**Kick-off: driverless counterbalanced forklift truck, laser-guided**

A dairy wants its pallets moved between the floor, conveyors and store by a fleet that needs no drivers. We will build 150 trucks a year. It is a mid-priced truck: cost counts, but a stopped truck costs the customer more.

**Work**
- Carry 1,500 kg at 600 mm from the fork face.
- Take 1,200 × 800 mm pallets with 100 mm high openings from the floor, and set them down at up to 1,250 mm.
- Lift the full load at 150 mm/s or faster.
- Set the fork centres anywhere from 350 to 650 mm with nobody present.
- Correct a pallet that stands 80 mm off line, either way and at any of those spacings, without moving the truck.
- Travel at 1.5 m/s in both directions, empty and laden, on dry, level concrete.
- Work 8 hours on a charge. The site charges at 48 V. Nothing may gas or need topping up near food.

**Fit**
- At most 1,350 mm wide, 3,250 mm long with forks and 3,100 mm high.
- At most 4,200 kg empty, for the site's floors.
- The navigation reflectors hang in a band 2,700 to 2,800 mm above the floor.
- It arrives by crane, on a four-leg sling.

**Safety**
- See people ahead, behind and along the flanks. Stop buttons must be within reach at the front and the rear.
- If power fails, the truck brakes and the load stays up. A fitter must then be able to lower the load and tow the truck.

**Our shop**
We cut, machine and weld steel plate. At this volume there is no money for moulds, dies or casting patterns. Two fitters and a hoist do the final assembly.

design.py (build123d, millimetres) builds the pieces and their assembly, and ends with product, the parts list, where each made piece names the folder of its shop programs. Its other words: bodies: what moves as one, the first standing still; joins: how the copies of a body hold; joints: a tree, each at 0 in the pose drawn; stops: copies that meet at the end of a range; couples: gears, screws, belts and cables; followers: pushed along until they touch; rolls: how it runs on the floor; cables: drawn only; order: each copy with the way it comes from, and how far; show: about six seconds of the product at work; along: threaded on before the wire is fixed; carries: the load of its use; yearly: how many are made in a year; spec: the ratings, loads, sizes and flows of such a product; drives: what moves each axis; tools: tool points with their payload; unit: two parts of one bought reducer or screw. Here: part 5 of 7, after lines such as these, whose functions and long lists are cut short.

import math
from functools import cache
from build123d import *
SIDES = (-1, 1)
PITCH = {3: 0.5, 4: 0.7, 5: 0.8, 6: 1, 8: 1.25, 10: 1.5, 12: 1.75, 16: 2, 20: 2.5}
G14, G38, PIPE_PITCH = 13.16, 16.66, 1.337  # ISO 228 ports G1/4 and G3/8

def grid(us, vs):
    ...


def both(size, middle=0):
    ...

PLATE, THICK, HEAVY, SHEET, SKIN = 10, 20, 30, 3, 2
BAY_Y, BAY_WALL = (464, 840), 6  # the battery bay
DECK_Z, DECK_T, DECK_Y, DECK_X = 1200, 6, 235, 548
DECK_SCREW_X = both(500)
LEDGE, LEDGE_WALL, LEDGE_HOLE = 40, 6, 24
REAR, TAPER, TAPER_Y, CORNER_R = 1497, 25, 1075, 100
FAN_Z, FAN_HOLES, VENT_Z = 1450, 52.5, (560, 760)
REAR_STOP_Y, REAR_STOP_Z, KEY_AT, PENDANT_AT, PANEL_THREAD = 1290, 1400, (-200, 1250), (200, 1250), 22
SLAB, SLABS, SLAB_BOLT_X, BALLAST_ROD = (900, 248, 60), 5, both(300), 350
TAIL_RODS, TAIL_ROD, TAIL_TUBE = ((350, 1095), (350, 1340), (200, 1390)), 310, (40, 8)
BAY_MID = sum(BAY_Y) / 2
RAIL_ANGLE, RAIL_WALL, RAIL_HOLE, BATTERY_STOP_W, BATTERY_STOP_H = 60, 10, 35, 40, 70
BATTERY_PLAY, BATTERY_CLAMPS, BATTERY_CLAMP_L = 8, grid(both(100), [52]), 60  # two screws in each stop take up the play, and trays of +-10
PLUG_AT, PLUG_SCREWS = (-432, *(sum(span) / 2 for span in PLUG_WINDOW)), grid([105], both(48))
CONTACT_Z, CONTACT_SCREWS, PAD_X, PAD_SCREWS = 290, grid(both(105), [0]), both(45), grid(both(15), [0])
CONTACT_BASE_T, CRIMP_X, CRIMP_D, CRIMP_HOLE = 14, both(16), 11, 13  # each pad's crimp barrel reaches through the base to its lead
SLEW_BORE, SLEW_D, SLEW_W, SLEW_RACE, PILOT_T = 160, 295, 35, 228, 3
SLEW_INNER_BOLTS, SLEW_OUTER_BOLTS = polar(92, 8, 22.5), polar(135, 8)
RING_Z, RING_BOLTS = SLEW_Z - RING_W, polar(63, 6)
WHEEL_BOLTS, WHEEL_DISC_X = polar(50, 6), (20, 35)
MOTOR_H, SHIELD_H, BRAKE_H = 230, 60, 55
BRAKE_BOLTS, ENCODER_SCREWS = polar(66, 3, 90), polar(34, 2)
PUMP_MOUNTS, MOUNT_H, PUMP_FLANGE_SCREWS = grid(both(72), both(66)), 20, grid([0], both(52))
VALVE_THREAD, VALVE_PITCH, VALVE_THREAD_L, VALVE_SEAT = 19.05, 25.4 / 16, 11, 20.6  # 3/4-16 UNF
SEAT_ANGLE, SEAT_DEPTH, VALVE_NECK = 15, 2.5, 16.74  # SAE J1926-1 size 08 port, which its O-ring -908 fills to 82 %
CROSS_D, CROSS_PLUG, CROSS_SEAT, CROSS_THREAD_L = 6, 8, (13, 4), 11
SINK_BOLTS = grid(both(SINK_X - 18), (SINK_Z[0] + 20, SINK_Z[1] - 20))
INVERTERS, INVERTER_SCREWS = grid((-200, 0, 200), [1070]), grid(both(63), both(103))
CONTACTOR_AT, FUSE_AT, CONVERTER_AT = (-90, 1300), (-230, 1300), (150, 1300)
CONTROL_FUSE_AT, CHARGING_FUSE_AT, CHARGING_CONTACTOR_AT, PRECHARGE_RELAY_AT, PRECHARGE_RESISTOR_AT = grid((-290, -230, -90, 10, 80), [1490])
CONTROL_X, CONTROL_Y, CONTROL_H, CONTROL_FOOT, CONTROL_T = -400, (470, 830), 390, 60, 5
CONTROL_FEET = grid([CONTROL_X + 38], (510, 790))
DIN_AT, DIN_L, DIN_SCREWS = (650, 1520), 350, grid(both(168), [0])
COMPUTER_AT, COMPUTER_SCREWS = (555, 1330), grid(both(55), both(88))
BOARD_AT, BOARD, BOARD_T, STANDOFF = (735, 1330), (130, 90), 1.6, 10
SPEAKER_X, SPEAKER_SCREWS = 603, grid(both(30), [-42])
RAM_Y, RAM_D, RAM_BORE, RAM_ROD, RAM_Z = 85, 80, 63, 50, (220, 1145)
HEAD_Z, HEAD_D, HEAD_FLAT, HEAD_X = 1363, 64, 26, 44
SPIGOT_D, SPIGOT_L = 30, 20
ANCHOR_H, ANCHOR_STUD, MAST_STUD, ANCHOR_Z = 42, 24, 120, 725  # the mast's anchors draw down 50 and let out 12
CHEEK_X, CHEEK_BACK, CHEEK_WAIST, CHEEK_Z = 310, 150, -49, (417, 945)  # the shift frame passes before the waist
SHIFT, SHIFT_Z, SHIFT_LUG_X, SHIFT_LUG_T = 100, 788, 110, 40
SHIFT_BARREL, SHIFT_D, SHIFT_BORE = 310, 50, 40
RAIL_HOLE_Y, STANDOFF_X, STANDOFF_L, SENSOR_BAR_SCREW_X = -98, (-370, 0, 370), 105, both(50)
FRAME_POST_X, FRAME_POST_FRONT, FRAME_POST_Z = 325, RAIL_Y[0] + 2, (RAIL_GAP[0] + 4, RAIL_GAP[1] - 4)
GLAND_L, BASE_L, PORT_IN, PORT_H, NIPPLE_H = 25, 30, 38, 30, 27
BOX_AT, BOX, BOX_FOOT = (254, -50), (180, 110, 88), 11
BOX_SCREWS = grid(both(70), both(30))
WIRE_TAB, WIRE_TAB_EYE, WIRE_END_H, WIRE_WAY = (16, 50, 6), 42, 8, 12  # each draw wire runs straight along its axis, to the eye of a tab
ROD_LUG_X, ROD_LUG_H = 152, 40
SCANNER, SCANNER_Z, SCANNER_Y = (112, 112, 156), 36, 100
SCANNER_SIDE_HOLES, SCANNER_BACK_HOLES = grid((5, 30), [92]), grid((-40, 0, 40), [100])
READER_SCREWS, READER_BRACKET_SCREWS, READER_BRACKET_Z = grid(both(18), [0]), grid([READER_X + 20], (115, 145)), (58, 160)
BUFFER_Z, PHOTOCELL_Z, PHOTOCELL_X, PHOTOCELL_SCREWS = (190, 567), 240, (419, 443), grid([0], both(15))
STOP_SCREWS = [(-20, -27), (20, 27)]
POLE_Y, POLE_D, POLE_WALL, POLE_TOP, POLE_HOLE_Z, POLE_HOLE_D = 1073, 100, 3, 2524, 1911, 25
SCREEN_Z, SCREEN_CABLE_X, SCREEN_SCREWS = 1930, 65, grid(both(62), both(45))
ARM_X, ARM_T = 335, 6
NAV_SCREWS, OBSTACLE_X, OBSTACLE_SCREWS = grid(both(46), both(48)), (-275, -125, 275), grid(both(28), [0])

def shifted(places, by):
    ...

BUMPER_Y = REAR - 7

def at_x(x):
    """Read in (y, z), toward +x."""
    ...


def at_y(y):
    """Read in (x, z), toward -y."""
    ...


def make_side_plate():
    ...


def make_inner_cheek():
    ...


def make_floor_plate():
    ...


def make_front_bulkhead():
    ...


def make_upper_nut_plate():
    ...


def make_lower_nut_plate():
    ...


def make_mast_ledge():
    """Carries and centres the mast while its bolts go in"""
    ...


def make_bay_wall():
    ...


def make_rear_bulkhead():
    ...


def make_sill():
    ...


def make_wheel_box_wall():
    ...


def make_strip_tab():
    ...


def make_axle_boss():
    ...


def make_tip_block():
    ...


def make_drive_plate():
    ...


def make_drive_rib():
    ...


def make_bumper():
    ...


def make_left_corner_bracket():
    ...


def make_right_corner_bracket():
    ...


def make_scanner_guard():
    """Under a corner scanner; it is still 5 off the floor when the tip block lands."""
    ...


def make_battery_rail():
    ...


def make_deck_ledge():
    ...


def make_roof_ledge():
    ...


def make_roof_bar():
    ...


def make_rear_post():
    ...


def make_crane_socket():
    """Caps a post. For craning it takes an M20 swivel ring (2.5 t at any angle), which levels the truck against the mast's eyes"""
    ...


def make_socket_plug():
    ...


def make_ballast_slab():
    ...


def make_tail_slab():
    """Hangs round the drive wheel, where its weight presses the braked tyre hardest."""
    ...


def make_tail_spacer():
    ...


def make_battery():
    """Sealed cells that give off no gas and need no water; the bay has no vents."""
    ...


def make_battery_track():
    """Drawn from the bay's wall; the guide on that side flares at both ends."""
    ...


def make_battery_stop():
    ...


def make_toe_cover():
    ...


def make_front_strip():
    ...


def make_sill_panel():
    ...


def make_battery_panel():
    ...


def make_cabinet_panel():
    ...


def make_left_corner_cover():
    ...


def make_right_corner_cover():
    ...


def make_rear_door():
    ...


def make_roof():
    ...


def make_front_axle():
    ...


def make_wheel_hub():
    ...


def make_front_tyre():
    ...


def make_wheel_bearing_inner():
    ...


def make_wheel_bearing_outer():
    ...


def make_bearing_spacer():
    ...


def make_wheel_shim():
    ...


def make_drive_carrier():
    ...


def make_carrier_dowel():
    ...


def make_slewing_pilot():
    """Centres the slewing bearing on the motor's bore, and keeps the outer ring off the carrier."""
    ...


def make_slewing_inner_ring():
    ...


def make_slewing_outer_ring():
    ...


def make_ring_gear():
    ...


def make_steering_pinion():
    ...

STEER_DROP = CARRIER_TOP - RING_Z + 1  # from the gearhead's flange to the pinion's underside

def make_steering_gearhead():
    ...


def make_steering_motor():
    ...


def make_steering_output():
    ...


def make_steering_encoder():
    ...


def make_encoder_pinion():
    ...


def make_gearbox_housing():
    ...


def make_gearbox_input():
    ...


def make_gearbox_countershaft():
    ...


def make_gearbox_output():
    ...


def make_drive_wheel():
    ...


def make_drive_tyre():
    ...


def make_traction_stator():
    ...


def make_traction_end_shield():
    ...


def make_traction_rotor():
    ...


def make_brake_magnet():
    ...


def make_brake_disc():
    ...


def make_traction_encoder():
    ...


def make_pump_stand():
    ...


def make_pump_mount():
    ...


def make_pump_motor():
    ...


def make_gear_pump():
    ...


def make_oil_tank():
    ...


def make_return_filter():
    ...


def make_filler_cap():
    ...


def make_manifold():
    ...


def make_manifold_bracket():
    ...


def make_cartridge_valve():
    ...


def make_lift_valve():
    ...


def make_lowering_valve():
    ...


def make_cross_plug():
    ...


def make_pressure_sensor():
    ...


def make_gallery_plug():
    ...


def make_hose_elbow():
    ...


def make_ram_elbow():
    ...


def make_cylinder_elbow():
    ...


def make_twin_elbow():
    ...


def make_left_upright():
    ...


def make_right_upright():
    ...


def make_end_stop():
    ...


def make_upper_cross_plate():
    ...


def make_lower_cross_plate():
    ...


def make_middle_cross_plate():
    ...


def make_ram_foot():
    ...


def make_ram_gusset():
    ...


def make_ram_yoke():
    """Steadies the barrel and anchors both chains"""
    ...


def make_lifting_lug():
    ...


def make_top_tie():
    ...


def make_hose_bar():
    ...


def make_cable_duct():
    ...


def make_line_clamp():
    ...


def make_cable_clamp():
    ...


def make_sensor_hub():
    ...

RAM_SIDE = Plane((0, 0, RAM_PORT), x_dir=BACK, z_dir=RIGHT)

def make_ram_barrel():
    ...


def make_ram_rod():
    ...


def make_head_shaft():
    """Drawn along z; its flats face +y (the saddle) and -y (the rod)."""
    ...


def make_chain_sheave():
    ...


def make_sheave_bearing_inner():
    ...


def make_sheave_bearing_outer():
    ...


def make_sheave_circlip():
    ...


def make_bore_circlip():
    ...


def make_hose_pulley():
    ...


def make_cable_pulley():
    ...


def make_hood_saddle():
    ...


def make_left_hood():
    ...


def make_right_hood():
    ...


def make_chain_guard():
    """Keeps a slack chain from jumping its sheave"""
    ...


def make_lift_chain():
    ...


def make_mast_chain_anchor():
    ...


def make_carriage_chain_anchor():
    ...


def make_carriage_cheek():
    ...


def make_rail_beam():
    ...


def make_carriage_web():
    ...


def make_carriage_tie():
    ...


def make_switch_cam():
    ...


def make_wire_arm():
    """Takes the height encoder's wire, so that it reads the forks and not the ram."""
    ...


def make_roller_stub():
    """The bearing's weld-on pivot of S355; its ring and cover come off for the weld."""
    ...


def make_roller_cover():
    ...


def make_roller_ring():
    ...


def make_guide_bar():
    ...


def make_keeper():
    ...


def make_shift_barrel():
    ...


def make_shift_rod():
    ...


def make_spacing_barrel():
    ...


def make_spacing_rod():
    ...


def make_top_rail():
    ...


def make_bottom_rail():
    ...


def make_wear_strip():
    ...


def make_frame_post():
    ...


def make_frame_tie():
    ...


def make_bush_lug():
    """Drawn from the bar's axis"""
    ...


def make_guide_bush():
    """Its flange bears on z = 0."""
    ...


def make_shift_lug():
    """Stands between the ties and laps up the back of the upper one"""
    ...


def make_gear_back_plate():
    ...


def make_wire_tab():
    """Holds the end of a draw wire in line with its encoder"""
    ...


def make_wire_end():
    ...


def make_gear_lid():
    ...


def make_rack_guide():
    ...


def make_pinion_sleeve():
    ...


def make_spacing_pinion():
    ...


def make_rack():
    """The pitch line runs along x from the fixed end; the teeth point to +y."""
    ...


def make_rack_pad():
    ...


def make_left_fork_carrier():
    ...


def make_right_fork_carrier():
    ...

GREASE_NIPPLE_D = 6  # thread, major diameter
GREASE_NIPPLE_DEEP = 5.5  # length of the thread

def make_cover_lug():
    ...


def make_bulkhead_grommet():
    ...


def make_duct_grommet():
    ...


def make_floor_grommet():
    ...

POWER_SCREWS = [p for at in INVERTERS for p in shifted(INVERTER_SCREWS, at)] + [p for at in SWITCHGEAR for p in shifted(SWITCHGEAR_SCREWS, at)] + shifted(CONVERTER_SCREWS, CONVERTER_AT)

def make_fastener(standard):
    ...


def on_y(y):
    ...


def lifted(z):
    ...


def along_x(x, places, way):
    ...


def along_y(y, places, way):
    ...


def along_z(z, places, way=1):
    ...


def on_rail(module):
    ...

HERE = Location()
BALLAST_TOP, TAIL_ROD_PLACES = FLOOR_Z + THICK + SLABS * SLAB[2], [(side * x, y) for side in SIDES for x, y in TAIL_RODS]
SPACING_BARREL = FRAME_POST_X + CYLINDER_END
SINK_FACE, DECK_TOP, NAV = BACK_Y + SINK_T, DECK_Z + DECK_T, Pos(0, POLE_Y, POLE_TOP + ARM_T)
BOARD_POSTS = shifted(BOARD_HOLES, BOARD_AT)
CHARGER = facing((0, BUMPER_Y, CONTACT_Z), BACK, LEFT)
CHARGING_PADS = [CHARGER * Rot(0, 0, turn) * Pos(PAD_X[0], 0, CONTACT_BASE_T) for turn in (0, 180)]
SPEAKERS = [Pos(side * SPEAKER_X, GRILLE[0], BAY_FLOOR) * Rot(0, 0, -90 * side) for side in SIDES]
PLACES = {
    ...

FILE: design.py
    "Navigation screw": along_z(POLE_TOP, shifted(NAV_SCREWS, (0, POLE_Y)), -1),
    "Obstacle scanner": along_z(POLE_TOP, grid(OBSTACLE_X[:2], [POLE_Y])),
    "Blue scanner": along_z(POLE_TOP, grid(OBSTACLE_X[2:], [POLE_Y])),
    "Sensor hood": along_z(POLE_TOP, grid(OBSTACLE_X, [POLE_Y])),
    "Obstacle screw": along_z(POLE_TOP + ARM_T, [place for x in OBSTACLE_X for place in shifted(OBSTACLE_SCREWS, (x, POLE_Y))]),
    # Electrics
    "Deck": [lifted(DECK_Z)],
    "Deck screw": along_z(DECK_TOP, grid(DECK_SCREW_X, (BAY_Y[0] - BAY_WALL - LEDGE_HOLE, BAY_Y[1] - LEDGE_HOLE))),
    "Control plate": [HERE],
    "Control plate screw": along_z(DECK_TOP + CONTROL_T, CONTROL_FEET),
    "DIN rail": along_x(CONTROL_X, [DIN_AT], -1),
    "DIN rail screw": along_x(CONTROL_X - 1, shifted(DIN_SCREWS, DIN_AT), -1),
    "Safety controller": on_rail("Safety controller"),
    "Brake relay": on_rail("Brake relay"),
    "Valve relay": on_rail("Valve relay"),
    "Lift relay": on_rail("Lift relay"),
    "Lowering relay": on_rail("Lowering relay"),
    "Output module": on_rail("Output module"),
    "Network switch": on_rail("Network switch"),
    "Circuit breaker": on_rail("Circuit breaker"),
    "Vehicle computer": along_x(CONTROL_X, [COMPUTER_AT], -1),
    "Computer screw": along_x(CONTROL_X - 5, shifted(COMPUTER_SCREWS, COMPUTER_AT), -1),
    "Valve board": along_x(CONTROL_X - STANDOFF, [BOARD_AT], -1),
    "Board standoff": along_x(CONTROL_X, BOARD_POSTS, -1),
    "Board screw": along_x(CONTROL_X - STANDOFF - BOARD_T, BOARD_POSTS, -1),
    "Heat sink plate": [on_y(SINK_FACE)],
    "Heat sink bolt": along_y(SINK_FACE, SINK_BOLTS, 1),
    "Inverter": along_y(SINK_FACE, INVERTERS, 1),
    "Main contactor": along_y(SINK_FACE, [CONTACTOR_AT], 1),
    "Main fuse": along_y(SINK_FACE, [FUSE_AT], 1),
    "Control fuse": along_y(SINK_FACE, [CONTROL_FUSE_AT], 1),
    "Charging fuse": along_y(SINK_FACE, [CHARGING_FUSE_AT], 1),
    "Charging contactor": along_y(SINK_FACE, [CHARGING_CONTACTOR_AT], 1),
    "Precharge relay": along_y(SINK_FACE, [PRECHARGE_RELAY_AT], 1),
    "Precharge resistor": along_y(SINK_FACE, [PRECHARGE_RESISTOR_AT], 1),
    "Converter": along_y(SINK_FACE, [CONVERTER_AT], 1),
    "Power screw": along_y(SINK_FACE + 5, POWER_SCREWS, 1),
    "Battery plug": [Pos(*PLUG_AT)],
    "Battery socket": [Pos(*PLUG_AT)],
    "Battery plug screw": along_z(DECK_Z - 5, shifted(PLUG_SCREWS, PLUG_AT), -1),
    "Charging block": [CHARGER],
    "Charging pad": CHARGING_PADS,
    "Charging pad screw": [at * Pos(*place, 4) for at in CHARGING_PADS for place in PAD_SCREWS],
    "Charging screw": along_y(BUMPER_Y + 5, shifted(CONTACT_SCREWS, (0, CONTACT_Z)), 1),
    "Fan": along_y(REAR, [(0, FAN_Z)], -1),
    "Fan screw": along_y(REAR + SKIN, grid(both(FAN_HOLES), both(FAN_HOLES, FAN_Z)), 1),
    "Speaker": SPEAKERS,
    "Speaker screw": [at * Pos(*place, 4) for at in SPEAKERS for place in SPEAKER_SCREWS],
}

# What the pieces are. Screws in tapped holes are 8.8 or better and set with thread locker; bought plastic cases have metal inserts

S235, S355, DC01, C45, CRMO = "mild steel S235", "structural steel S355", "steel DC01", "steel C45", "alloy steel 42CrMo4"
POM, BRONZE = "acetal (POM)", "phosphor bronze"
WHITE, BLACK, DARK, GREY, ZINC, GROUND = "#ecebe8 paint", "#1c1c1e paint", "#45464a paint", "grey paint", "zinc steel", "ground steel"
SLEWING = "sealed four-point slewing bearing 160 x 295 x 35"
STEERING_MOTOR = "steering gear motor 48 V 750 W, 3000 rpm, planetary 50:1, with absolute encoder"
STEERING_ENCODER = "two-channel absolute safety encoder 24 V with measuring pinion, module 3, 20 teeth"
GEARBOX = "spur and bevel wheel gearbox 24:1, 1100 N m, 28 kN wheel load"  # it sees 768 N m from the brake, and 19 kN at rest, 22 kN in a stop
DRIVE_WHEEL = "polyurethane drive wheel 305 x 120"
TRACTION_MOTOR = "induction traction motor 48 V 4 kW, 2550 rpm, 15 N m"
BRAKE = "spring-applied brake 32 N m, 24 V 40 W, with hand release"
TANK_UNIT = "oil tank 18 L with return filter and breather cap"
RAM = "single-acting hydraulic lift cylinder 63/50 x 675, 200 bar, with burst valve"
SHIFTER = "hydraulic cylinder 40/22 x 200, 200 bar, with two pilot-operated check valves"
SPACER = "hydraulic cylinder 32/22 x 225, 200 bar, with two pilot-operated check valves"
CONNECTOR = "battery connector pair DIN 43589, 320 A, keyed for 48 V, with pilot contacts and handle"
ROLLER = "combined mast roller bearing 88.4 with weld-on pivot, side roller set by its eccentric"
COIL_RELAY = "slim safety relay 24 V, two force-guided contacts 2 A DC-13, with a 56 V varistor for the valve coil"
SAFETY_SCANNER = "safety laser scanner 275 degrees, protective field 5.5 m, 24 V 7 W"
LOW_SWITCH = "roller lever limit switch 24 V, spring return, switches at 15 degrees"
PHOTOCELL = "photocell 24 V"
STOP_STATION = "red mushroom stop button with two breaking contacts in a yellow 68 mm box, gland at the back"
TOWER = "signal tower 57 mm, three LED lamps, 24 V 3 W"
NAVIGATOR = "laser navigation scanner 360 degrees, 24 V 36 W"
OBSTACLE = "obstacle scanner 24 V 4 W"


def made(material, finish, **more):
    return {"material": material, "finish": finish, **more}


def bought(name, material, finish, grams, threads=(), **more):
    return {"bought": name, "material": material, "finish": finish, "grams": grams, **({"threads": threads} if threads else {}), **more}


def standard(name, finish=ZINC):
    return {"bought": name, "finish": finish}


def tapped(places, d, start, end, pitch=None, male=False, plane=Plane.XY):
    return [{"male": male, "d": d, "pitch": pitch or PITCH[d], "from": plane.from_local_coords((*place, start)), "to": plane.from_local_coords((*place, end))} for place in places]


def barrel_threads(length):
    return tapped([(0, 0)], 20, 0, -47, male=True) + tapped(grid([0], (PORT_IN, length - PORT_IN)), G14, PORT_H, PORT_H - 11, PIPE_PITCH, plane=at_x(0))


NIPPLE_THREAD = tapped([(0, 0)], G14, 0, -10, PIPE_PITCH, True)
CARTRIDGE_THREAD = tapped([(0, 0)], VALVE_THREAD, -SEAT_DEPTH - 1, -8.5, VALVE_PITCH, True)
PANEL_STEM = tapped([(0, 0)], PANEL_THREAD, 0, -14, 1.5, True)
ROOF_STUD = tapped([(0, 0)], 20, 0, -20, 1.5, True)
SCANNER_THREADS = [thread for side in SIDES for thread in tapped(SCANNER_SIDE_HOLES, 5, side * SCANNER[0] / 2, side * (SCANNER[0] / 2 - 10), plane=at_x(0))] + tapped(SCANNER_BACK_HOLES, 5, 0, 10, plane=at_y(SCANNER[1] / 2))

PIECES = {
    # Chassis
    "Side plate": made(S355, WHITE),
    "Inner cheek": made(S355, WHITE),
    "Floor plate": made(S355, WHITE, threads=tapped(grid(SLAB_BOLT_X, [BAY_MID]), 20, THICK, 0)),
    "Front bulkhead": made(S355, WHITE),
    "Upper nut plate": made(S355, WHITE),
    "Lower nut plate": made(S355, WHITE),
    "Mast ledge": made(S355, WHITE),
    "Bay wall": made(S355, WHITE),
    "Rear bulkhead": made(S355, WHITE),
    "Sill": made(S355, WHITE),
    "Wheel box wall": made(S355, WHITE),
    "Strip tab": made(S355, WHITE),
    "Axle boss": made(S355, WHITE),
    "Tip block": made(S355, WHITE),
    "Drive plate": made(S355, WHITE, threads=tapped(TAIL_ROD_PLACES, 20, 0, HEAVY)),
    "Drive rib": made(S355, WHITE),
    "Bumper": made(S235, WHITE),
    "Left corner bracket": made(S235, WHITE),
    "Right corner bracket": made(S235, WHITE),
    "Scanner guard": made(S355, WHITE),
    "Battery rail": made(S235, WHITE),
    "Deck ledge": made(S235, WHITE),
    "Roof ledge": made(S235, WHITE),
    "Roof bar": made(S235, WHITE),
    "Rear post": made(S235, WHITE),
    "Crane socket": made(S355, WHITE),
    "Socket plug": bought("nylon screw plug M20 x 25", "PA6", "white plastic", 10, tapped([(0, 0)], 20, 0, -25, male=True)),
    "Ballast slab": made(S235, GREY),
    "Tail slab": made(S235, GREY),
    "Tail spacer": made(S235, ZINC),
    "Ballast washer": standard("ISO7089 M20"),
    "Ballast rod": standard(f"ROD M20x{BALLAST_ROD}"),
    "Tail rod": standard(f"ROD M20x{TAIL_ROD}"),
    "Ballast nut": standard("ISO7040 M20"),
    "Battery": bought("sealed LiFePO4 traction battery 48 V 400 Ah, with BMS, protection and thermistors, in a weighted steel tray 1030 x 353 x 627", "steel", GREY, 750000),
    "Battery track": bought("battery roller track 1020 long with flared guide, ten ball-bearing rollers of 30, 150 kg each", "steel", ZINC, 5500),
    "Track screw": standard("ISO7380 M8x16"),
    "Battery stop": made(S235, ZINC, threads=tapped(BATTERY_CLAMPS, 12, *both(BATTERY_STOP_W / 2), plane=at_x(0))),
    "Battery stop screw": standard("ISO4762 M10x80"),
    "Battery clamp screw": standard(f"ISO4017 M12x{BATTERY_CLAMP_L}"),
    "Battery clamp nut": standard("ISO4035 M12"),
    # Covers
    "Toe cover": made(DC01, BLACK),
    "Front strip": made(DC01, BLACK),
    "Strip washer": standard("ISO7089 M8"),
    "Strip screw": standard("ISO7380 M8x16"),
    "Sill panel": made(DC01, WHITE),
    "Battery panel": made(DC01, WHITE),
    "Cabinet panel": made(DC01, WHITE),
    "Left corner cover": made(DC01, DARK),
    "Right corner cover": made(DC01, DARK),
    "Rear door": made(DC01, DARK),
    "Panel screw": standard("ISO7380 M6x12"),
    "Roof": made(S235, WHITE),
    "Roof screw": standard("ISO7380 M6x12"),
    # Front wheels
    "Front axle": made(CRMO, ZINC),
    "Axle screw": standard("ISO10642 M5x16"),
    "Wheel hub": made(C45, "blackened steel"),
    "Front tyre": bought("polyurethane tread 254 x 100, cast on the hub, 2400 kg", "polyurethane", "#cfc6b0 plastic", 2400),
    "Wheel bearing inner": bought("ball bearing 6309-2RS, 45 x 100 x 25", "bearing steel", GROUND, 280),
    "Wheel bearing outer": bought("ball bearing 6309-2RS, 45 x 100 x 25", "bearing steel", GROUND, 550),
    "Bearing spacer": made(S355, "steel"),
    "Wheel shim": bought("shim ring DIN 988 45 x 55 x 2", "steel", "steel", 12),
    # Drive and steering
    "Drive carrier": made(S355, BLACK),
    "Carrier bolt": standard("ISO4017 M16x55"),
    "Carrier dowel": standard("ISO2338 12x40", GROUND),
    "Slewing pilot": made(S355, "steel"),
    "Slewing inner ring": bought(SLEWING, "bearing steel", GROUND, 4900, tapped(SLEW_INNER_BOLTS, 10, SLEW_W, 0)),
    "Slewing outer ring": bought(SLEWING, "bearing steel", GROUND, 6500),
    "Inner ring screw": standard("ISO4762 M10x45"),
    "Outer ring screw": standard("ISO4762 M10x45"),
    "Ring gear": made(CRMO, "steel"),
    "Ring gear screw": standard("ISO4762 M12x45"),
    "Steering pinion": made(CRMO, "steel"),
    "Steering gearhead": bought(STEERING_MOTOR, "aluminium", "aluminium", 4200),
    "Steering motor": bought(STEERING_MOTOR, "steel", BLACK, 5500),
    "Steering output": bought(STEERING_MOTOR, "steel", GROUND, 900, tapped([(0, 0)], 8, 0.5 - STEER_DROP, 22.5 - STEER_DROP)),
    "Steering screw": standard("ISO4762 M8x30"),
    "Pinion washer": bought("large washer M8, 30 x 1.5", "steel", ZINC, 8),
    "Pinion screw": standard("ISO4762 M8x20"),
    "Steering encoder": bought(STEERING_ENCODER, "aluminium", "aluminium", 750),
    "Encoder pinion": bought(STEERING_ENCODER, "steel", "steel", 330),
    "Steering encoder screw": standard("ISO4762 M8x20"),
    "Gearbox housing": bought(GEARBOX, "cast iron", BLACK, 37000, tapped(RING_BOLTS, 12, RING_Z, RING_Z - 22)),
    "Gearbox input": bought(GEARBOX, "steel", GROUND, 800),
    "Gearbox countershaft": bought(GEARBOX, "steel", GROUND, 3900),
    "Gearbox output": bought(GEARBOX, "steel", GROUND, 8000, tapped(WHEEL_BOLTS, 12, WHEEL_DISC_X[1], WHEEL_DISC_X[1] + 20)),
    "Drive wheel": bought(DRIVE_WHEEL, "cast iron", BLACK, 12000),
    "Drive tyre": bought(DRIVE_WHEEL, "polyurethane", "#c98a55 plastic", 4400),
    "Wheel bolt": standard("ISO4017 M12x30"),
    "Traction stator": bought(TRACTION_MOTOR, "steel", BLACK, 24000),
    "Traction end shield": bought(TRACTION_MOTOR, "aluminium", "aluminium", 2000, tapped(BRAKE_BOLTS, 8, MOTOR_H + SHIELD_H, MOTOR_H + SHIELD_H - 20)),
    "Traction rotor": bought(TRACTION_MOTOR, "steel", "steel", 13000),
    "Motor screw": standard("ISO4762 M10x35"),
    "Brake magnet": bought(BRAKE, "steel", ZINC, 4500, tapped(ENCODER_SCREWS, 4, BRAKE_H, BRAKE_H - 12)),
    "Brake disc": bought(BRAKE, "aluminium", GREY, 350),
    "Brake screw": standard("ISO4762 M8x70"),
    "Traction encoder": bought("magnetic safety encoder 24 V, 64 pulses, two separate outputs", "aluminium", "black plastic", 150),
    "Traction encoder screw": standard("ISO4762 M4x12"),
    # Hydraulics
    "Pump stand": made(S235, BLACK),
    "Stand bolt": standard("ISO4762 M10x25"),
    "Tank washer": standard("ISO7089 M10"),
    "Tank bolt": standard("ISO4017 M10x30"),
    "Pump mount": bought("rubber buffer mount 30 x 20 M8, stud and tapped hole", "rubber", "black rubber", 40, tapped([(0, 0)], 8, 0, -8, male=True) + tapped([(0, 0)], 8, MOUNT_H, MOUNT_H - 11)),
    "Pump motor": bought("induction pump motor 48 V 5 kW, 2400 rpm", "steel", BLACK, 29000, tapped(PUMP_FLANGE_SCREWS, 8, 0, 18)),
    "Gear pump": bought("gear pump 8 cm3, 19 L/min, with relief valve 160 bar", "aluminium", "aluminium", 2600),
    "Pump flange screw": standard("ISO4762 M8x25"),
    "Pump screw": standard("ISO4762 M8x20"),
    "Oil tank": bought(TANK_UNIT, "HDPE", "#e4e0cf plastic", 14000),
    "Return filter": bought(TANK_UNIT, "aluminium", "aluminium", 900),
    "Filler cap": bought(TANK_UNIT, "PA6", "red plastic", 60),
    "Manifold": made("aluminium 6061-T6", "black anodised aluminium"),
    "Manifold bracket": made(S235, BLACK),
    "Manifold screw": standard("ISO4762 M8x20"),
    "Manifold foot screw": standard("ISO4762 M6x12"),
    "Cartridge valve": bought("proportional cartridge valve 3/2, SAE 08-3, work port to tank when off, 210 bar, coil 24 V 19 W", "steel", BLACK, 380, CARTRIDGE_THREAD),
    "Limiting valve": bought("proportional cartridge valve 3/2, SAE 08-3, work port to tank when off and limited to 90 bar, coil 24 V 19 W", "steel", BLACK, 380, CARTRIDGE_THREAD),
    "Lift valve": bought("cartridge poppet valve 2/2, SAE 08-2, normally closed, with load check, 210 bar, coil 24 V 19 W", "steel", BLACK, 340, CARTRIDGE_THREAD),
    "Lowering valve": bought("proportional cartridge poppet valve 2/2, SAE 08-2, normally closed, compensated to 19 L/min, with hand lowering screw, 210 bar, coil 24 V 19 W", "steel", BLACK, 380, CARTRIDGE_THREAD),
    "Pressure sensor": bought("two-channel pressure sensor G1/4, 250 bar, 24 V", "stainless steel 304", "steel", 80, NIPPLE_THREAD),
    "Gallery plug": bought("screw plug G3/8 with seal", "steel", ZINC, 25, tapped([(0, 0)], G38, 0, -10, PIPE_PITCH, True)),
    "Cross plug": bought("screw plug M8 x 1 with seal, 400 bar", "steel", ZINC, 6, tapped([(0, 0)], CROSS_PLUG, 0, -8, 1, True)),
    "Hose elbow": bought("swivel elbow G3/8 with seal and crimp ferrule, 330 bar", "steel", ZINC, 130, tapped([(0, 0)], G38, 0, -10, PIPE_PITCH, True)),
    # Mast
    "Left upright": made(S355, BLACK),
    "Right upright": made(S355, BLACK),
    "Upper cross plate": made(S355, BLACK),
    "Lower cross plate": made(S355, BLACK),
    "Middle cross plate": made(S355, BLACK),
    "Ram foot": made(S355, BLACK),
    "Ram gusset": made(S355, BLACK),
    "Ram yoke": made(S355, BLACK),
    "Lifting lug": made(S355, BLACK),
    "Top tie": made(S235, BLACK),
    "Tie screw": standard("ISO4762 M10x12"),
    "End stop": made(S355, "blackened steel"),
    "End stop screw": standard("ISO4762 M12x55", "blackened steel"),
    "Mast washer": standard("ISO7089 M20", "blackened steel"),
    "Mast bolt": standard("ISO4017 M20x55", "blackened steel"),
    "Hose bar": made(S235, BLACK),
    "Hose bar screw": standard("ISO7380 M6x16"),
    "Cable duct": bought("cable duct 40 x 25 with lid", "PVC", "white plastic", 180),
    "Duct screw": standard("ISO7380 M6x12"),
    "Bulkhead grommet": bought("EPDM cable grommet for a 20 mm hole", "rubber", "black rubber", 4, flexible=True),
    "Duct grommet": bought("EPDM cable grommet for a 34 mm hole", "rubber", "black rubber", 5, flexible=True),
    "Floor grommet": bought("EPDM cable grommet for a 50 mm hole", "rubber", "black rubber", 20, flexible=True),
    "Line clamp": bought("split ribbed polypropylene clamp for four 13 mm hoses and an 8 mm lead, on its foot", "PP", "black plastic", 110),
    "Cable clamp": bought("split ribbed polypropylene clamp for four 10 mm cables, on its foot", "PP", "black plastic", 110),
    "Line clamp screw": standard("ISO4762 M6x16"),
    "Sensor hub": bought("sensor distributor 24 V, six M12 sockets", "PBT", "black plastic", 150),
    "Sensor hub screw": standard("ISO4762 M4x30"),
    # Ram, head and chains
    "Ram barrel": bought(RAM, "steel", BLACK, 19000, tapped([(0, 0)], 12, 0, 22) + tapped([(0, 0)], G38, RAM_D / 2, RAM_D / 2 - 14, PIPE_PITCH, plane=RAM_SIDE)),
    "Ram elbow": bought("short swivel elbow G3/8 with seal and crimp ferrule, 330 bar", "steel", ZINC, 110, tapped([(0, 0)], G38, 0, -10, PIPE_PITCH, True)),
    "Ram rod": bought(RAM, "steel", "chrome", 14000, tapped([(0, 0)], 12, SPIGOT_L - HEAD_FLAT - 1, SPIGOT_L - HEAD_FLAT - 31)),
    "Ram screw": standard("ISO10642 M12x40"),
    "Head shaft": made(CRMO, "blackened steel"),
    "Head screw": standard("ISO4762 M12x60"),
    "Chain sheave": made(C45, "blackened steel"),
    "Sheave bearing inner": bought("double-row ball bearing 3207-2RS, 35 x 72 x 27", "bearing steel", GROUND, 150),
    "Sheave bearing outer": bought("double-row ball bearing 3207-2RS, 35 x 72 x 27", "bearing steel", GROUND, 290),
    "Sheave circlip": bought("shaft circlip DIN 471 35 x 1.5", "spring steel", "blackened steel", 4, flexible=True),
    "Bore circlip": bought("bore circlip DIN 472 72 x 2.5", "spring steel", "blackened steel", 18, flexible=True),
    "Hose pulley": made(POM, "black plastic"),
    "Cable pulley": made(POM, "black plastic"),
    "Pulley washer": bought("large washer M10, 30 x 2.5", "steel", ZINC, 12),
    "Pulley screw": standard("ISO7380 M10x20"),
    "Hood saddle": made(DC01, BLACK),
    "Left hood": made(DC01, BLACK),
    "Right hood": made(DC01, BLACK),
    "Chain guard": made(S235, BLACK),
    "Saddle screw": standard("ISO4762 M8x16"),
    "Lift chain": bought("leaf chain LH1046, pitch 15.875, breaking load 67 kN", "steel", "blackened steel", 1500),
    "Mast chain anchor": bought("leaf chain anchor M16 x 120", "steel", "blackened steel", 290, tapped([(0, 0)], 16, 0, -MAST_STUD, male=True)),
    "Anchor nut": standard("ISO4032 M16"),
    "Anchor lock nut": standard("ISO4035 M16"),
    "Carriage chain anchor": bought("leaf chain anchor M16 x 24", "steel", "blackened steel", 150, tapped([(0, 0)], 16, 0, -ANCHOR_STUD, male=True)),
    # Carriage
    "Carriage cheek": made(S355, BLACK),
    "Carriage web": made(S355, BLACK),
    "Carriage tie": made(S355, BLACK),
    "Switch cam": made(S355, BLACK),
    "Wire arm": made(S235, BLACK),
    "Rail beam": made(S355, BLACK),
    "Roller stub": bought(ROLLER, S355, "steel", 1300),
    "Roller ring": bought(ROLLER, "bearing steel", GROUND, 1050),
    "Roller cover": bought(ROLLER, "steel", "steel", 320),
    "Guide bar": made("hardened shaft steel", "chrome"),
    "Keeper": made(S235, "blackened steel"),
    "Keeper screw": standard("ISO4017 M12x25", "blackened steel"),
    "Shift barrel": bought(SHIFTER, "steel", BLACK, 2600, barrel_threads(SHIFT_BARREL)),
    "Shift rod": bought(SHIFTER, "steel", "chrome", 1200, tapped([(0, 0)], 12, CHEEK_X + SHIFT_LUG_X, CHEEK_X + SHIFT_LUG_X - 26)),
    "Spacing barrel": bought(SPACER, "steel", BLACK, 3400, barrel_threads(SPACING_BARREL)),
    "Spacing rod": bought(SPACER, "steel", "chrome", 1400, tapped([(0, 0)], 12, FRAME_POST_X + ROD_LUG_X, FRAME_POST_X + ROD_LUG_X - 26)),
    "Cylinder nut": standard("ISO7040 M20"),
    "Shift rod screw": standard("ISO4762 M12x60"),
    "Rod screw": standard("ISO4762 M12x40"),
    "Cylinder elbow": bought("swivel elbow G1/4 with seal and crimp ferrule, 400 bar", "steel", ZINC, 80, NIPPLE_THREAD),
    "Twin elbow": bought("twin swivel elbow G1/4 with seal and two crimp ferrules, 400 bar", "steel", ZINC, 150, NIPPLE_THREAD),
    # Rails, shift frame and forks
    "Top rail": made(S355, BLACK),
    "Bottom rail": made(S355, BLACK),
    "Frame post": made(S355, BLACK),
    "Post screw": standard("ISO7380 M5x8"),
    "Frame tie": made(S355, BLACK),
    "Bush lug": made(S355, BLACK),
    "Shift lug": made(S355, BLACK),
    "Gear back plate": made(S355, BLACK),
    "Wire tab": made(S235, BLACK),
    "Wire end": bought("swivel end for a draw wire, stud M4", "stainless steel 304", "steel", 2, tapped([(0, 0)], 4, 0, -WIRE_TAB[2], male=True)),
    "Shoe stop": standard("ISO4026 M12x20", "blackened steel"),
    "Cover lug": made(S235, BLACK),
    "Guide bush": bought("flanged PTFE-lined composite bush 30 x 34 x 26", "bronze", "bronze", 45),
    "Wear strip": made(BRONZE, "bronze"),
    "Wear strip screw": standard("ISO10642 M8x16", "blackened steel"),
    "Rack guide": made(POM, "black plastic"),
    "Pinion sleeve": made(BRONZE, "bronze"),
    "Spacing pinion": made(C45, "blackened steel"),
    "Gear lid": made(S235, BLACK),
    "Gear lid screw": standard("ISO4762 M6x40"),
    "Sleeve washer": bought("large washer M10, 30 x 2.5", "steel", ZINC, 12),
    "Sleeve screw": standard("ISO7380 M10x45"),
    "Rack": made(C45, ZINC),
    "Rack pad": made(S235, "blackened steel"),
    "Rack screw": standard("ISO10642 M8x40"),
    "Left fork carrier": made(S355, BLACK),
    "Right fork carrier": made(S355, BLACK),
    "Rod lug": made(S355, BLACK),
    "Slide shoe": made(BRONZE, "bronze"),
    "Floating shoe": made("ductile iron", "blackened steel"),
    "Grease nipple": bought("grease nipple M6, DIN 71412 C, 90 degrees", ZINC, ZINC, 8.3, tapped([(0, 0)], GREASE_NIPPLE_D, -GREASE_NIPPLE_DEEP, 0, male=True)),
    "Shoe screw": standard("ISO10642 M12x45", "blackened steel"),  # class 10.9
    "Carrier top screw": standard("ISO7380 M6x10"),
    "Fork": bought("bolt-on fork arm 100 x 40 x 1200, ISO 2330, 1000 kg at 600 mm, upset and bent from flat bar, drilled and proof-loaded by its maker", CRMO, "#34363a paint", 50000),
    "Fork screw": standard("ISO10642 M10x55"),
    "Top cover": made(DC01, BLACK),
    "Cover standoff": bought("male-female hexagon standoff M6 x 105 + 10", "steel", ZINC, 70, tapped([(0, 0)], 6, 0, -10, male=True) + tapped([(0, 0)], 6, STANDOFF_L, STANDOFF_L - 14)),
    "Top cover screw": standard("ISO7380 M6x12"),
    "Entry frame": bought("EPDM cable entry frame 48 x 48", "rubber", "black rubber", 12),
    "Junction box": bought("junction box 180 x 110 x 88, IP65, with terminals", "PC", "#d8d8d4 plastic", 600, tapped(BOX_SCREWS, 5, 0, BOX_FOOT)),
    "Junction box screw": standard("ISO7380 M5x12"),
    "Sensor bar": made(DC01, ZINC),
    "Sensor bar screw": standard("ISO7380 M6x12"),
    "Barrel sensor": bought("diffuse photocell M12 x 1, IEC 60947-5-2, 24 V, sees the pallet", "brass", "#8a1c1c plastic", 20, tapped([(0, 0)], 12, 0, -16, 1, True)),
    "Spacing bracket": made(DC01, ZINC),
    "Spacing bracket screw": standard("ISO7380 M5x12"),
    "Spacing encoder": bought("miniature draw-wire encoder 300 mm, axial outlet, stud M12 x 1, 24 V", "aluminium", DARK, 60, tapped([(0, 0)], 12, 0, -11, 1, True)),
    "Sensor nut": standard("ISO4035 M12x1"),
    "Shift encoder": bought("draw-wire encoder 500 mm, outlet through its foot, CANopen, 24 V", "aluminium", "#b4c4cc paint", 350),
    "Wire encoder": bought("draw-wire encoder 1500 mm, CANopen, 24 V", "aluminium", "#b4c4cc paint", 350),
    "Wire encoder screw": standard("ISO4762 M5x16"),
    # Scanners and switches
    "Scanner body": bought(SAFETY_SCANNER, "aluminium", "#e6c820 paint", 500),
    "Scanner optics": bought(SAFETY_SCANNER, "PC", "black plastic", 650, SCANNER_THREADS),
    "Scanner bracket": made(DC01, ZINC),
    "Scanner bracket screw": standard("ISO7380 M6x16"),
    "Scanner screw": standard("ISO4762 M5x12"),
    "Reader": bought("code reader 24 V 5 W", "aluminium", "black plastic", 300, tapped(READER_SCREWS, 5, 0, 12, plane=at_x(0))),
    "Reader bracket": made(DC01, WHITE),
    "Reader screw": standard("ISO7380 M5x12"),
    "Reader bracket screw": standard("ISO7380 M6x16"),
    "Limit switch": bought(LOW_SWITCH, "zinc", "#6f8f96 paint", 140),
    "Switch lever": bought(LOW_SWITCH, "steel", ZINC, 25),
    "Limit switch screw": standard("ISO4762 M5x35"),
    "Sensor rail": made("aluminium 6061-T6", "aluminium"),
    "Sensor rail screw": standard("ISO7380 M6x20"),
    "Rail buffer": bought("polyurethane buffer 28 x 20, stud M6", "polyurethane", "#d8ccaa plastic", 20, tapped([(0, 0)], 6, 0, -9, male=True)),
    "Rail plate": made(DC01, ZINC),
    "Photocell plate": made(DC01, ZINC),
    "Photocell": bought(PHOTOCELL, "ABS", "#2a7fb8 plastic", 30, tapped(PHOTOCELL_SCREWS, 4, 0, 10)),
    "Photocell lens": bought(PHOTOCELL, "acrylic", "#8a1c1c plastic", 2),
    "Photocell screw": standard("ISO4762 M4x12"),
    "Foot plate": made(DC01, ZINC),
    "Plate screw": standard("ISO7380 M6x12"),
    "Toe sensor": bought("laser distance sensor 24 V, on its foot", "ABS", "black plastic", 60),
    "Toe sensor screw": standard("ISO4762 M4x20"),
    "Stop plate": made(S355, BLACK),
    "Stop box": bought(STOP_STATION, "ABS", "#c4c4c0 plastic", 80, tapped(STOP_SCREWS, 4, 0, 9) + tapped([(0, 0)], 12, 0, 9, 1.5)),
    "Stop lid": bought(STOP_STATION, "ABS", "#e6c820 plastic", 40),
    "Stop collar": bought(STOP_STATION, "zinc", "chrome", 30),
    "Stop button": bought(STOP_STATION, "PA6", "#c8282a plastic", 14),
    "Stop gland": bought("brass cable gland M12 x 1.5", "brass", "nickel", 15, tapped([(0, 0)], 12, 0, -8, 1.5, True)),
    "Stop screw": standard("ISO4762 M4x12", "blackened steel"),
    "Rear stop button": bought("red mushroom stop button 22 mm, head 40, with two breaking contacts", "PA6", "#c8282a plastic", 45, PANEL_STEM),
    "Key switch": bought("key switch 22 mm, off and on, 60 V 16 A", "zinc", "chrome", 70, PANEL_STEM),
    "Pendant socket": bought("keyed 12-pole socket 22 mm with cap, for the hand pendant", "zinc", "nickel", 55, PANEL_STEM),
    "Panel nut": bought("lock nut M22 x 1.5", "brass", "nickel", 9, tapped([(0, 0)], PANEL_THREAD, 0, 5, 1.5)),
    # Roof and pole
    "Tower base": bought(TOWER, "PC", "#b8bcc2 plastic", 160, ROOF_STUD),
    "Green lamp": bought(TOWER, "PC", "#1fae6a plastic", 50),
    "Amber lamp": bought(TOWER, "PC", "#d98a1e plastic", 50),
    "Red lamp": bought(TOWER, "PC", "#a8202a plastic", 50),
    "Tower buzzer": bought(TOWER, "PC", "#b8bcc2 plastic", 70),
    "Tower cap": bought(TOWER, "PC", "#b8bcc2 plastic", 30),
    "Antenna": bought("WLAN dome antenna, stud M20", "ASA", "white plastic", 90, ROOF_STUD),
    "Roof nut": standard("ISO4035 M20x1.5"),
    "Pole": made(S235, WHITE),
    "Pole grommet": bought("EPDM cable grommet for a 25 mm hole", "rubber", "black rubber", 4, flexible=True),
    "Pole flange": made(S235, WHITE),
    "Pole collar": made(S235, WHITE),
    "Pole gusset": made(S235, WHITE),
    "Cross arm": made(S235, WHITE),
    "Pole bolt": standard("ISO4762 M10x30"),
    "Pole nut": standard("ISO7040 M10"),
    "Left console": made(DC01, BLACK),
    "Right console": made(DC01, BLACK),
    "Console screw": standard("ISO7380 M5x12"),
    "Pendant holder": made(DC01, DARK),
    "Holder screw": standard("ISO7380 M5x16"),
    "Holder nut": standard("ISO7040 M5"),
    "Touch screen": bought("7 inch touch panel 24 V 8 W, with reset key", "ABS", "black plastic", 800, tapped(SCREEN_SCREWS, 5, 0, 12)),
    "Screen screw": standard("ISO7380 M5x12", "blackened steel"),
    "Navigation body": bought(NAVIGATOR, "aluminium", "#1f86c0 paint", 1900, tapped(NAV_SCREWS, 6, 0, 16)),
    "Navigation head": bought(NAVIGATOR, "PC", "black plastic", 500),
    "Navigation screw": standard("ISO4762 M6x16"),
    "Obstacle scanner": bought(OBSTACLE, "aluminium", DARK, 400, tapped(OBSTACLE_SCREWS, 5, 0, -12)),
    "Blue scanner": bought(OBSTACLE, "aluminium", "#6fa8d8 paint", 400, tapped(OBSTACLE_SCREWS, 5, 0, -12)),
    "Sensor hood": bought(OBSTACLE, "PC", "black plastic", 100),
    "Obstacle screw": standard("ISO7380 M5x16"),
    # Electrics
    "Deck": made(S235, WHITE),
    "Deck screw": standard("ISO4762 M6x12"),
    "Control plate": made(S235, ZINC),
    "Control plate screw": standard("ISO4762 M6x12"),
    "DIN rail": bought("top-hat rail 35 x 7.5 x 350", "steel", ZINC, 110),
    "DIN rail screw": standard("ISO7380 M5x8"),
    "Safety controller": bought("safety controller 24 V 10 W: four stop buttons, three scanners, two encoders, pressure, lowest-place switch and pendant; ten safe outputs", "PC", "#e6c820 plastic", 600),
    "Brake relay": bought("safety relay 24 V, two force-guided contacts 4 A DC-13, with a 56 V varistor for the brake coil", "PC", "#e6c820 plastic", 180),
    "Valve relay": bought("safety relay 24 V, two force-guided contacts 8 A", "PC", "#e6c820 plastic", 180),
    "Lift relay": bought(COIL_RELAY, "PC", "#e6c820 plastic", 110),
    "Lowering relay": bought(COIL_RELAY, "PC", "#e6c820 plastic", 110),
    "Output module": bought("CANopen module 24 V, 16 inputs, 16 short-circuit-proof outputs with PWM", "PC", "grey plastic", 350),

    "Network switch": bought("Ethernet switch with WLAN client, 24 V 8 W", "aluminium", DARK, 400),
    "Circuit breaker": bought("electronic circuit breaker 24 V, eight branch fuses set from 1 to 6 A", "PC", "grey plastic", 200),
    "Vehicle computer": bought("fanless vehicle computer 24 V 25 W", "aluminium", "aluminium", 1400),
    "Computer screw": standard("ISO7380 M5x10"),
    "Valve board": made("FR4", "green"),
    "Board standoff": bought("male-female hexagon standoff M3 x 10 + 6", "brass", "brass", 2, tapped([(0, 0)], 3, 0, -6, male=True) + tapped([(0, 0)], 3, STANDOFF, 2)),
    "Board screw": standard("ISO4762 M3x8"),
    "Heat sink plate": made("aluminium 6061-T6", "aluminium"),
    "Heat sink bolt": standard("ISO4762 M8x20"),
    "Inverter": bought("motor inverter 48 V 250 A, 10 mF link, with key input, CANopen, safe torque off", "aluminium", "black plastic", 2300),
    "Main contactor": bought("main contactor 48 V 300 A, coil 24 V", "PBT", "black plastic", 700),
    "Main fuse": bought("main fuse 300 A 80 V in its holder", "PBT", "grey plastic", 200),
    "Control fuse": bought("fuse 30 A 80 V in its holder", "PBT", "grey plastic", 200),
    "Charging fuse": bought("fuse 160 A 80 V in its holder", "PBT", "grey plastic", 200),
    "Charging contactor": bought("contactor 48 V 200 A, coil 24 V", "PBT", "black plastic", 700),
    "Precharge relay": bought("precharge relay 80 V DC 10 A, coil 24 V", "PBT", "black plastic", 120),
    "Precharge resistor": bought("aluminium-housed precharge resistor 10 ohm 100 W", "aluminium", "aluminium", 180),
    "Converter": bought("isolated converter 48 V to 24 V, 20 A, fused", "aluminium", "aluminium", 1500),
    "Power screw": standard("ISO4762 M6x16"),
    "Battery plug": bought(CONNECTOR, "PA6", "black plastic", 450),
    "Battery socket": bought(CONNECTOR, "PA6", "black plastic", 450),
    "Battery plug screw": standard("ISO4762 M6x12"),
    "Charging block": bought("insulating base for two charging contacts", "PA6", "black plastic", 250, tapped([place for x in PAD_X for place in shifted(PAD_SCREWS, (x, 0))], 5, CONTACT_BASE_T, 3)),
    "Charging pad": bought("charging contact 70 x 50, 48 V 150 A, with crimp barrel for 35 mm2", "copper", "copper", 130),
    "Charging pad screw": standard("ISO10642 M5x12"),
    "Charging screw": standard("ISO7380 M6x12"),
    "Fan": bought("axial fan 120 x 120 x 38, 24 V 6 W", "PBT", "black plastic", 260, tapped(grid(both(FAN_HOLES), both(FAN_HOLES)), 4, 0, 38)),
    "Fan screw": standard("ISO7380 M4x12"),
    "Speaker": bought("horn speaker 24 V 5 W on its foot", "ABS", "black plastic", 450),
    "Speaker screw": standard("ISO4762 M6x16"),
}


def placed(name, piece=None):
    """The copies of a piece; a standard fastener is built from its name."""
    piece = piece or make_fastener(PIECES[name]["bought"])
    return [place * piece for place in PLACES[name]]


if __name__ == "__main__":
    assembly = Compound(children=[
        *placed("Side plate", make_side_plate()),  # Side plate
        *placed("Inner cheek", make_inner_cheek()),  # Inner cheek
        *placed("Floor plate", make_floor_plate()),  # Floor plate
        *placed("Front bulkhead", make_front_bulkhead()),  # Front bulkhead
        *placed("Upper nut plate", make_upper_nut_plate()),  # Upper nut plate
        *placed("Lower nut plate", make_lower_nut_plate()),  # Lower nut plate
        *placed("Mast ledge", make_mast_ledge()),  # Mast ledge
        *placed("Bay wall", make_bay_wall()),  # Bay wall
        *placed("Rear bulkhead", make_rear_bulkhead()),  # Rear bulkhead
        *placed("Sill", make_sill()),  # Sill
        *placed("Wheel box wall", make_wheel_box_wall()),  # Wheel box wall
        *placed("Strip tab", make_strip_tab()),  # Strip tab
        *placed("Axle boss", make_axle_boss()),  # Axle boss
        *placed("Tip block", make_tip_block()),  # Tip block
        *placed("Drive plate", make_drive_plate()),  # Drive plate
        *placed("Drive rib", make_drive_rib()),  # Drive rib
        *placed("Bumper", make_bumper()),  # Bumper
        *placed("Left corner bracket", make_left_corner_bracket()),  # Left corner bracket
        *placed("Right corner bracket", make_right_corner_bracket()),  # Right corner bracket
        *placed("Scanner guard", make_scanner_guard()),  # Scanner guard
        *placed("Battery rail", make_battery_rail()),  # Battery rail
        *placed("Deck ledge", make_deck_ledge()),  # Deck ledge
        *placed("Roof ledge", make_roof_ledge()),  # Roof ledge
        *placed("Roof bar", make_roof_bar()),  # Roof bar
        *placed("Rear post", make_rear_post()),  # Rear post
        *placed("Crane socket", make_crane_socket()),  # Crane socket
        *placed("Socket plug", make_socket_plug()),  # Socket plug
        *placed("Ballast slab", make_ballast_slab()),  # Ballast slab
        *placed("Tail slab", make_tail_slab()),  # Tail slab
        *placed("Tail spacer", make_tail_spacer()),  # Tail spacer
        *placed("Ballast washer"),  # Ballast washer
        *placed("Ballast rod"),  # Ballast rod
        *placed("Tail rod"),  # Tail rod
        *placed("Ballast nut"),  # Ballast nut
        *placed("Battery", make_battery()),  # Battery
        *placed("Battery track", make_battery_track()),  # Battery track
        *placed("Track screw"),  # Track screw
        *placed("Battery stop", make_battery_stop()),  # Battery stop
        *placed("Battery stop screw"),  # Battery stop screw
        *placed("Battery clamp screw"),  # Battery clamp screw
        *placed("Battery clamp nut"),  # Battery clamp nut
        *placed("Toe cover", make_toe_cover()),  # Toe cover
        *placed("Front strip", make_front_strip()),  # Front strip
        *placed("Strip washer"),  # Strip washer
        *placed("Strip screw"),  # Strip screw
        *placed("Sill panel", make_sill_panel()),  # Sill panel
        *placed("Battery panel", make_battery_panel()),  # Battery panel
        *placed("Cabinet panel", make_cabinet_panel()),  # Cabinet panel
        *placed("Left corner cover", make_left_corner_cover()),  # Left corner cover
        *placed("Right corner cover", make_right_corner_cover()),  # Right corner cover
        *placed("Rear door", make_rear_door()),  # Rear door
        *placed("Panel screw"),  # Panel screw
        *placed("Roof", make_roof()),  # Roof
        *placed("Roof screw"),  # Roof screw
        *placed("Front axle", make_front_axle()),  # Front axle
        *placed("Axle screw"),  # Axle screw
        *placed("Wheel hub", make_wheel_hub()),  # Wheel hub
        *placed("Front tyre", make_front_tyre()),  # Front tyre
        *placed("Wheel bearing inner", make_wheel_bearing_inner()),  # Wheel bearing inner
        *placed("Wheel bearing outer", make_wheel_bearing_outer()),  # Wheel bearing outer
        *placed("Bearing spacer", make_bearing_spacer()),  # Bearing spacer
        *placed("Wheel shim", make_wheel_shim()),  # Wheel shim
        *placed("Drive carrier", make_drive_carrier()),  # Drive carrier
        *placed("Carrier bolt"),  # Carrier bolt
        *placed("Carrier dowel", make_carrier_dowel()),  # Carrier dowel
        *placed("Slewing pilot", make_slewing_pilot()),  # Slewing pilot
        *placed("Slewing inner ring", make_slewing_inner_ring()),  # Slewing inner ring
        *placed("Slewing outer ring", make_slewing_outer_ring()),  # Slewing outer ring
        *placed("Inner ring screw"),  # Inner ring screw
        *placed("Outer ring screw"),  # Outer ring screw
        *placed("Ring gear", make_ring_gear()),  # Ring gear
        *placed("Ring gear screw"),  # Ring gear screw
        *placed("Steering pinion", make_steering_pinion()),  # Steering pinion
        *placed("Steering gearhead", make_steering_gearhead()),  # Steering gearhead
        *placed("Steering motor", make_steering_motor()),  # Steering motor
        *placed("Steering output", make_steering_output()),  # Steering output
        *placed("Steering screw"),  # Steering screw
        *placed("Pinion washer", make_fastener("ISO7093 M8")),  # Pinion washer
        *placed("Pinion screw"),  # Pinion screw
        *placed("Steering encoder", make_steering_encoder()),  # Steering encoder
        *placed("Encoder pinion", make_encoder_pinion()),  # Encoder pinion
        *placed("Steering encoder screw"),  # Steering encoder screw
        *placed("Gearbox housing", make_gearbox_housing()),  # Gearbox housing
        *placed("Gearbox input", make_gearbox_input()),  # Gearbox input
        *placed("Gearbox countershaft", make_gearbox_countershaft()),  # Gearbox countershaft
        *placed("Gearbox output", make_gearbox_output()),  # Gearbox output
        *placed("Drive wheel", make_drive_wheel()),  # Drive wheel
        *placed("Drive tyre", make_drive_tyre()),  # Drive tyre
        *placed("Wheel bolt"),  # Wheel bolt
        *placed("Traction stator", make_traction_stator()),  # Traction stator
        *placed("Traction end shield", make_traction_end_shield()),  # Traction end shield
        *placed("Traction rotor", make_traction_rotor()),  # Traction rotor
        *placed("Motor screw"),  # Motor screw
        *placed("Brake magnet", make_brake_magnet()),  # Brake magnet
        *placed("Brake disc", make_brake_disc()),  # Brake disc
        *placed("Brake screw"),  # Brake screw
        *placed("Traction encoder", make_traction_encoder()),  # Traction encoder
        *placed("Traction encoder screw"),  # Traction encoder screw
        *placed("Pump stand", make_pump_stand()),  # Pump stand
        *placed("Stand bolt"),  # Stand bolt
        *placed("Tank washer"),  # Tank washer
        *placed("Tank bolt"),  # Tank bolt
        *placed("Pump mount", make_pump_mount()),  # Pump mount
        *placed("Pump motor", make_pump_motor()),  # Pump motor
        *placed("Gear pump", make_gear_pump()),  # Gear pump
        *placed("Pump flange screw"),  # Pump flange screw
        *placed("Pump screw"),  # Pump screw
        *placed("Oil tank", make_oil_tank()),  # Oil tank
        *placed("Return filter", make_return_filter()),  # Return filter
        *placed("Filler cap", make_filler_cap()),  # Filler cap
        *placed("Manifold", make_manifold()),  # Manifold
        *placed("Manifold bracket", make_manifold_bracket()),  # Manifold bracket
        *placed("Manifold screw"),  # Manifold screw
        *placed("Manifold foot screw"),  # Manifold foot screw
        *placed("Cartridge valve", make_cartridge_valve()),  # Cartridge valve
        *placed("Limiting valve", make_cartridge_valve()),  # Limiting valve
        *placed("Lift valve", make_lift_valve()),  # Lift valve
        *placed("Lowering valve", make_lowering_valve()),  # Lowering valve
        *placed("Pressure sensor", make_pressure_sensor()),  # Pressure sensor
        *placed("Gallery plug", make_gallery_plug()),  # Gallery plug
        *placed("Cross plug", make_cross_plug()),  # Cross plug
        *placed("Hose elbow", make_hose_elbow()),  # Hose elbow
        *placed("Left upright", make_left_upright()),  # Left upright
        *placed("Right upright", make_right_upright()),  # Right upright
        *placed("Upper cross plate", make_upper_cross_plate()),  # Upper cross plate
        *placed("Lower cross plate", make_lower_cross_plate()),  # Lower cross plate
        *placed("Middle cross plate", make_middle_cross_plate()),  # Middle cross plate
        *placed("Ram foot", make_ram_foot()),  # Ram foot
        *placed("Ram gusset", make_ram_gusset()),  # Ram gusset
        *placed("Ram yoke", make_ram_yoke()),  # Ram yoke
        *placed("Lifting lug", make_lifting_lug()),  # Lifting lug
        *placed("Top tie", make_top_tie()),  # Top tie
        *placed("Tie screw"),  # Tie screw
        *placed("End stop", make_end_stop()),  # End stop
        *placed("End stop screw"),  # End stop screw
        *placed("Mast washer"),  # Mast washer
        *placed("Mast bolt"),  # Mast bolt
        *placed("Hose bar", make_hose_bar()),  # Hose bar
        *placed("Hose bar screw"),  # Hose bar screw
        *placed("Cable duct", make_cable_duct()),  # Cable duct
        *placed("Duct screw"),  # Duct screw
        *placed("Bulkhead grommet", make_bulkhead_grommet()),  # Bulkhead grommet
        *placed("Duct grommet", make_duct_grommet()),  # Duct grommet
        *placed("Floor grommet", make_floor_grommet()),  # Floor grommet
        *placed("Line clamp", make_line_clamp()),  # Line clamp
        *placed("Cable clamp", make_cable_clamp()),  # Cable clamp
        *placed("Line clamp screw"),  # Line clamp screw
        *placed("Sensor hub", make_sensor_hub()),  # Sensor hub
        *placed("Sensor hub screw"),  # Sensor hub screw
        *placed("Ram barrel", make_ram_barrel()),  # Ram barrel
        *placed("Ram elbow", make_ram_elbow()),  # Ram elbow
        *placed("Ram rod", make_ram_rod()),  # Ram rod
        *placed("Ram screw"),  # Ram screw
        *placed("Head shaft", make_head_shaft()),  # Head shaft
        *placed("Head screw"),  # Head screw
        *placed("Chain sheave", make_chain_sheave()),  # Chain sheave
        *placed("Sheave bearing inner", make_sheave_bearing_inner()),  # Sheave bearing inner
        *placed("Sheave bearing outer", make_sheave_bearing_outer()),  # Sheave bearing outer
        *placed("Sheave circlip", make_sheave_circlip()),  # Sheave circlip
        *placed("Bore circlip", make_bore_circlip()),  # Bore circlip
        *placed("Hose pulley", make_hose_pulley()),  # Hose pulley
        *placed("Cable pulley", make_cable_pulley()),  # Cable pulley
        *placed("Pulley washer", make_fastener("ISO7093 M10")),  # Pulley washer
        *placed("Pulley screw"),  # Pulley screw
        *placed("Hood saddle", make_hood_saddle()),  # Hood saddle
        *placed("Left hood", make_left_hood()),  # Left hood
        *placed("Right hood", make_right_hood()),  # Right hood
        *placed("Chain guard", make_chain_guard()),  # Chain guard
        *placed("Saddle screw"),  # Saddle screw
        *placed("Lift chain", make_lift_chain()),  # Lift chain
        *placed("Mast chain anchor", make_mast_chain_anchor()),  # Mast chain anchor
        *placed("Anchor nut"),  # Anchor nut
        *placed("Anchor lock nut"),  # Anchor lock nut
        *placed("Carriage chain anchor", make_carriage_chain_anchor()),  # Carriage chain anchor
        *placed("Carriage cheek", make_carriage_cheek()),  # Carriage cheek
        *placed("Carriage web", make_carriage_web()),  # Carriage web
        *placed("Carriage tie", make_carriage_tie()),  # Carriage tie
        *placed("Switch cam", make_switch_cam()),  # Switch cam
        *placed("Wire arm", make_wire_arm()),  # Wire arm
        *placed("Rail beam", make_rail_beam()),  # Rail beam
        *placed("Roller stub", make_roller_stub()),  # Roller stub
        *placed("Roller ring", make_roller_ring()),  # Roller ring
        *placed("Roller cover", make_roller_cover()),  # Roller cover
        *placed("Guide bar", make_guide_bar()),  # Guide bar
        *placed("Keeper", make_keeper()),  # Keeper
        *placed("Keeper screw"),  # Keeper screw
        *placed("Shift barrel", make_shift_barrel()),  # Shift barrel
        *placed("Shift rod", make_shift_rod()),  # Shift rod
        *placed("Spacing barrel", make_spacing_barrel()),  # Spacing barrel
        *placed("Spacing rod", make_spacing_rod()),  # Spacing rod
        *placed("Cylinder nut"),  # Cylinder nut
        *placed("Shift rod screw"),  # Shift rod screw
        *placed("Rod screw"),  # Rod screw
        *placed("Cylinder elbow", make_cylinder_elbow()),  # Cylinder elbow
        *placed("Twin elbow", make_twin_elbow()),  # Twin elbow
        *placed("Top rail", make_top_rail()),  # Top rail
        *placed("Bottom rail", make_bottom_rail()),  # Bottom rail
        *placed("Frame post", make_frame_post()),  # Frame post
        *placed("Post screw"),  # Post screw
        *placed("Frame tie", make_frame_tie()),  # Frame tie
        *placed("Bush lug", make_bush_lug()),  # Bush lug
        *placed("Shift lug", make_shift_lug()),  # Shift lug
        *placed("Gear back plate", make_gear_back_plate()),  # Gear back plate
        *placed("Wire tab", make_wire_tab()),  # Wire tab
        *placed("Wire end", make_wire_end()),  # Wire end
        *placed("Shoe stop"),  # Shoe stop
        *placed("Cover lug", make_cover_lug()),  # Cover lug
        *placed("Guide bush", make_guide_bush()),  # Guide bush
        *placed("Wear strip", make_wear_strip()),  # Wear strip
        *placed("Wear strip screw"),  # Wear strip screw
        *placed("Rack guide", make_rack_guide()),  # Rack guide
        *placed("Pinion sleeve", make_pinion_sleeve()),  # Pinion sleeve
        *placed("Spacing pinion", make_spacing_pinion()),  # Spacing pinion
        *placed("Gear lid", make_gear_lid()),  # Gear lid
        *placed("Gear lid screw"),  # Gear lid screw
        *placed("Sleeve washer", make_fastener("ISO7093 M10")),  # Sleeve washer
        *placed("Sleeve screw"),  # Sleeve screw
        *placed("Rack", make_rack()),  # Rack
        *placed("Rack pad", make_rack_pad()),  # Rack pad
        *placed("Rack screw"),  # Rack screw
        *placed("Left fork carrier", make_left_fork_carrier()),  # Left fork carrier
        *placed("Right fork carrier", make_right_fork_carrier()),  # Right fork carrier
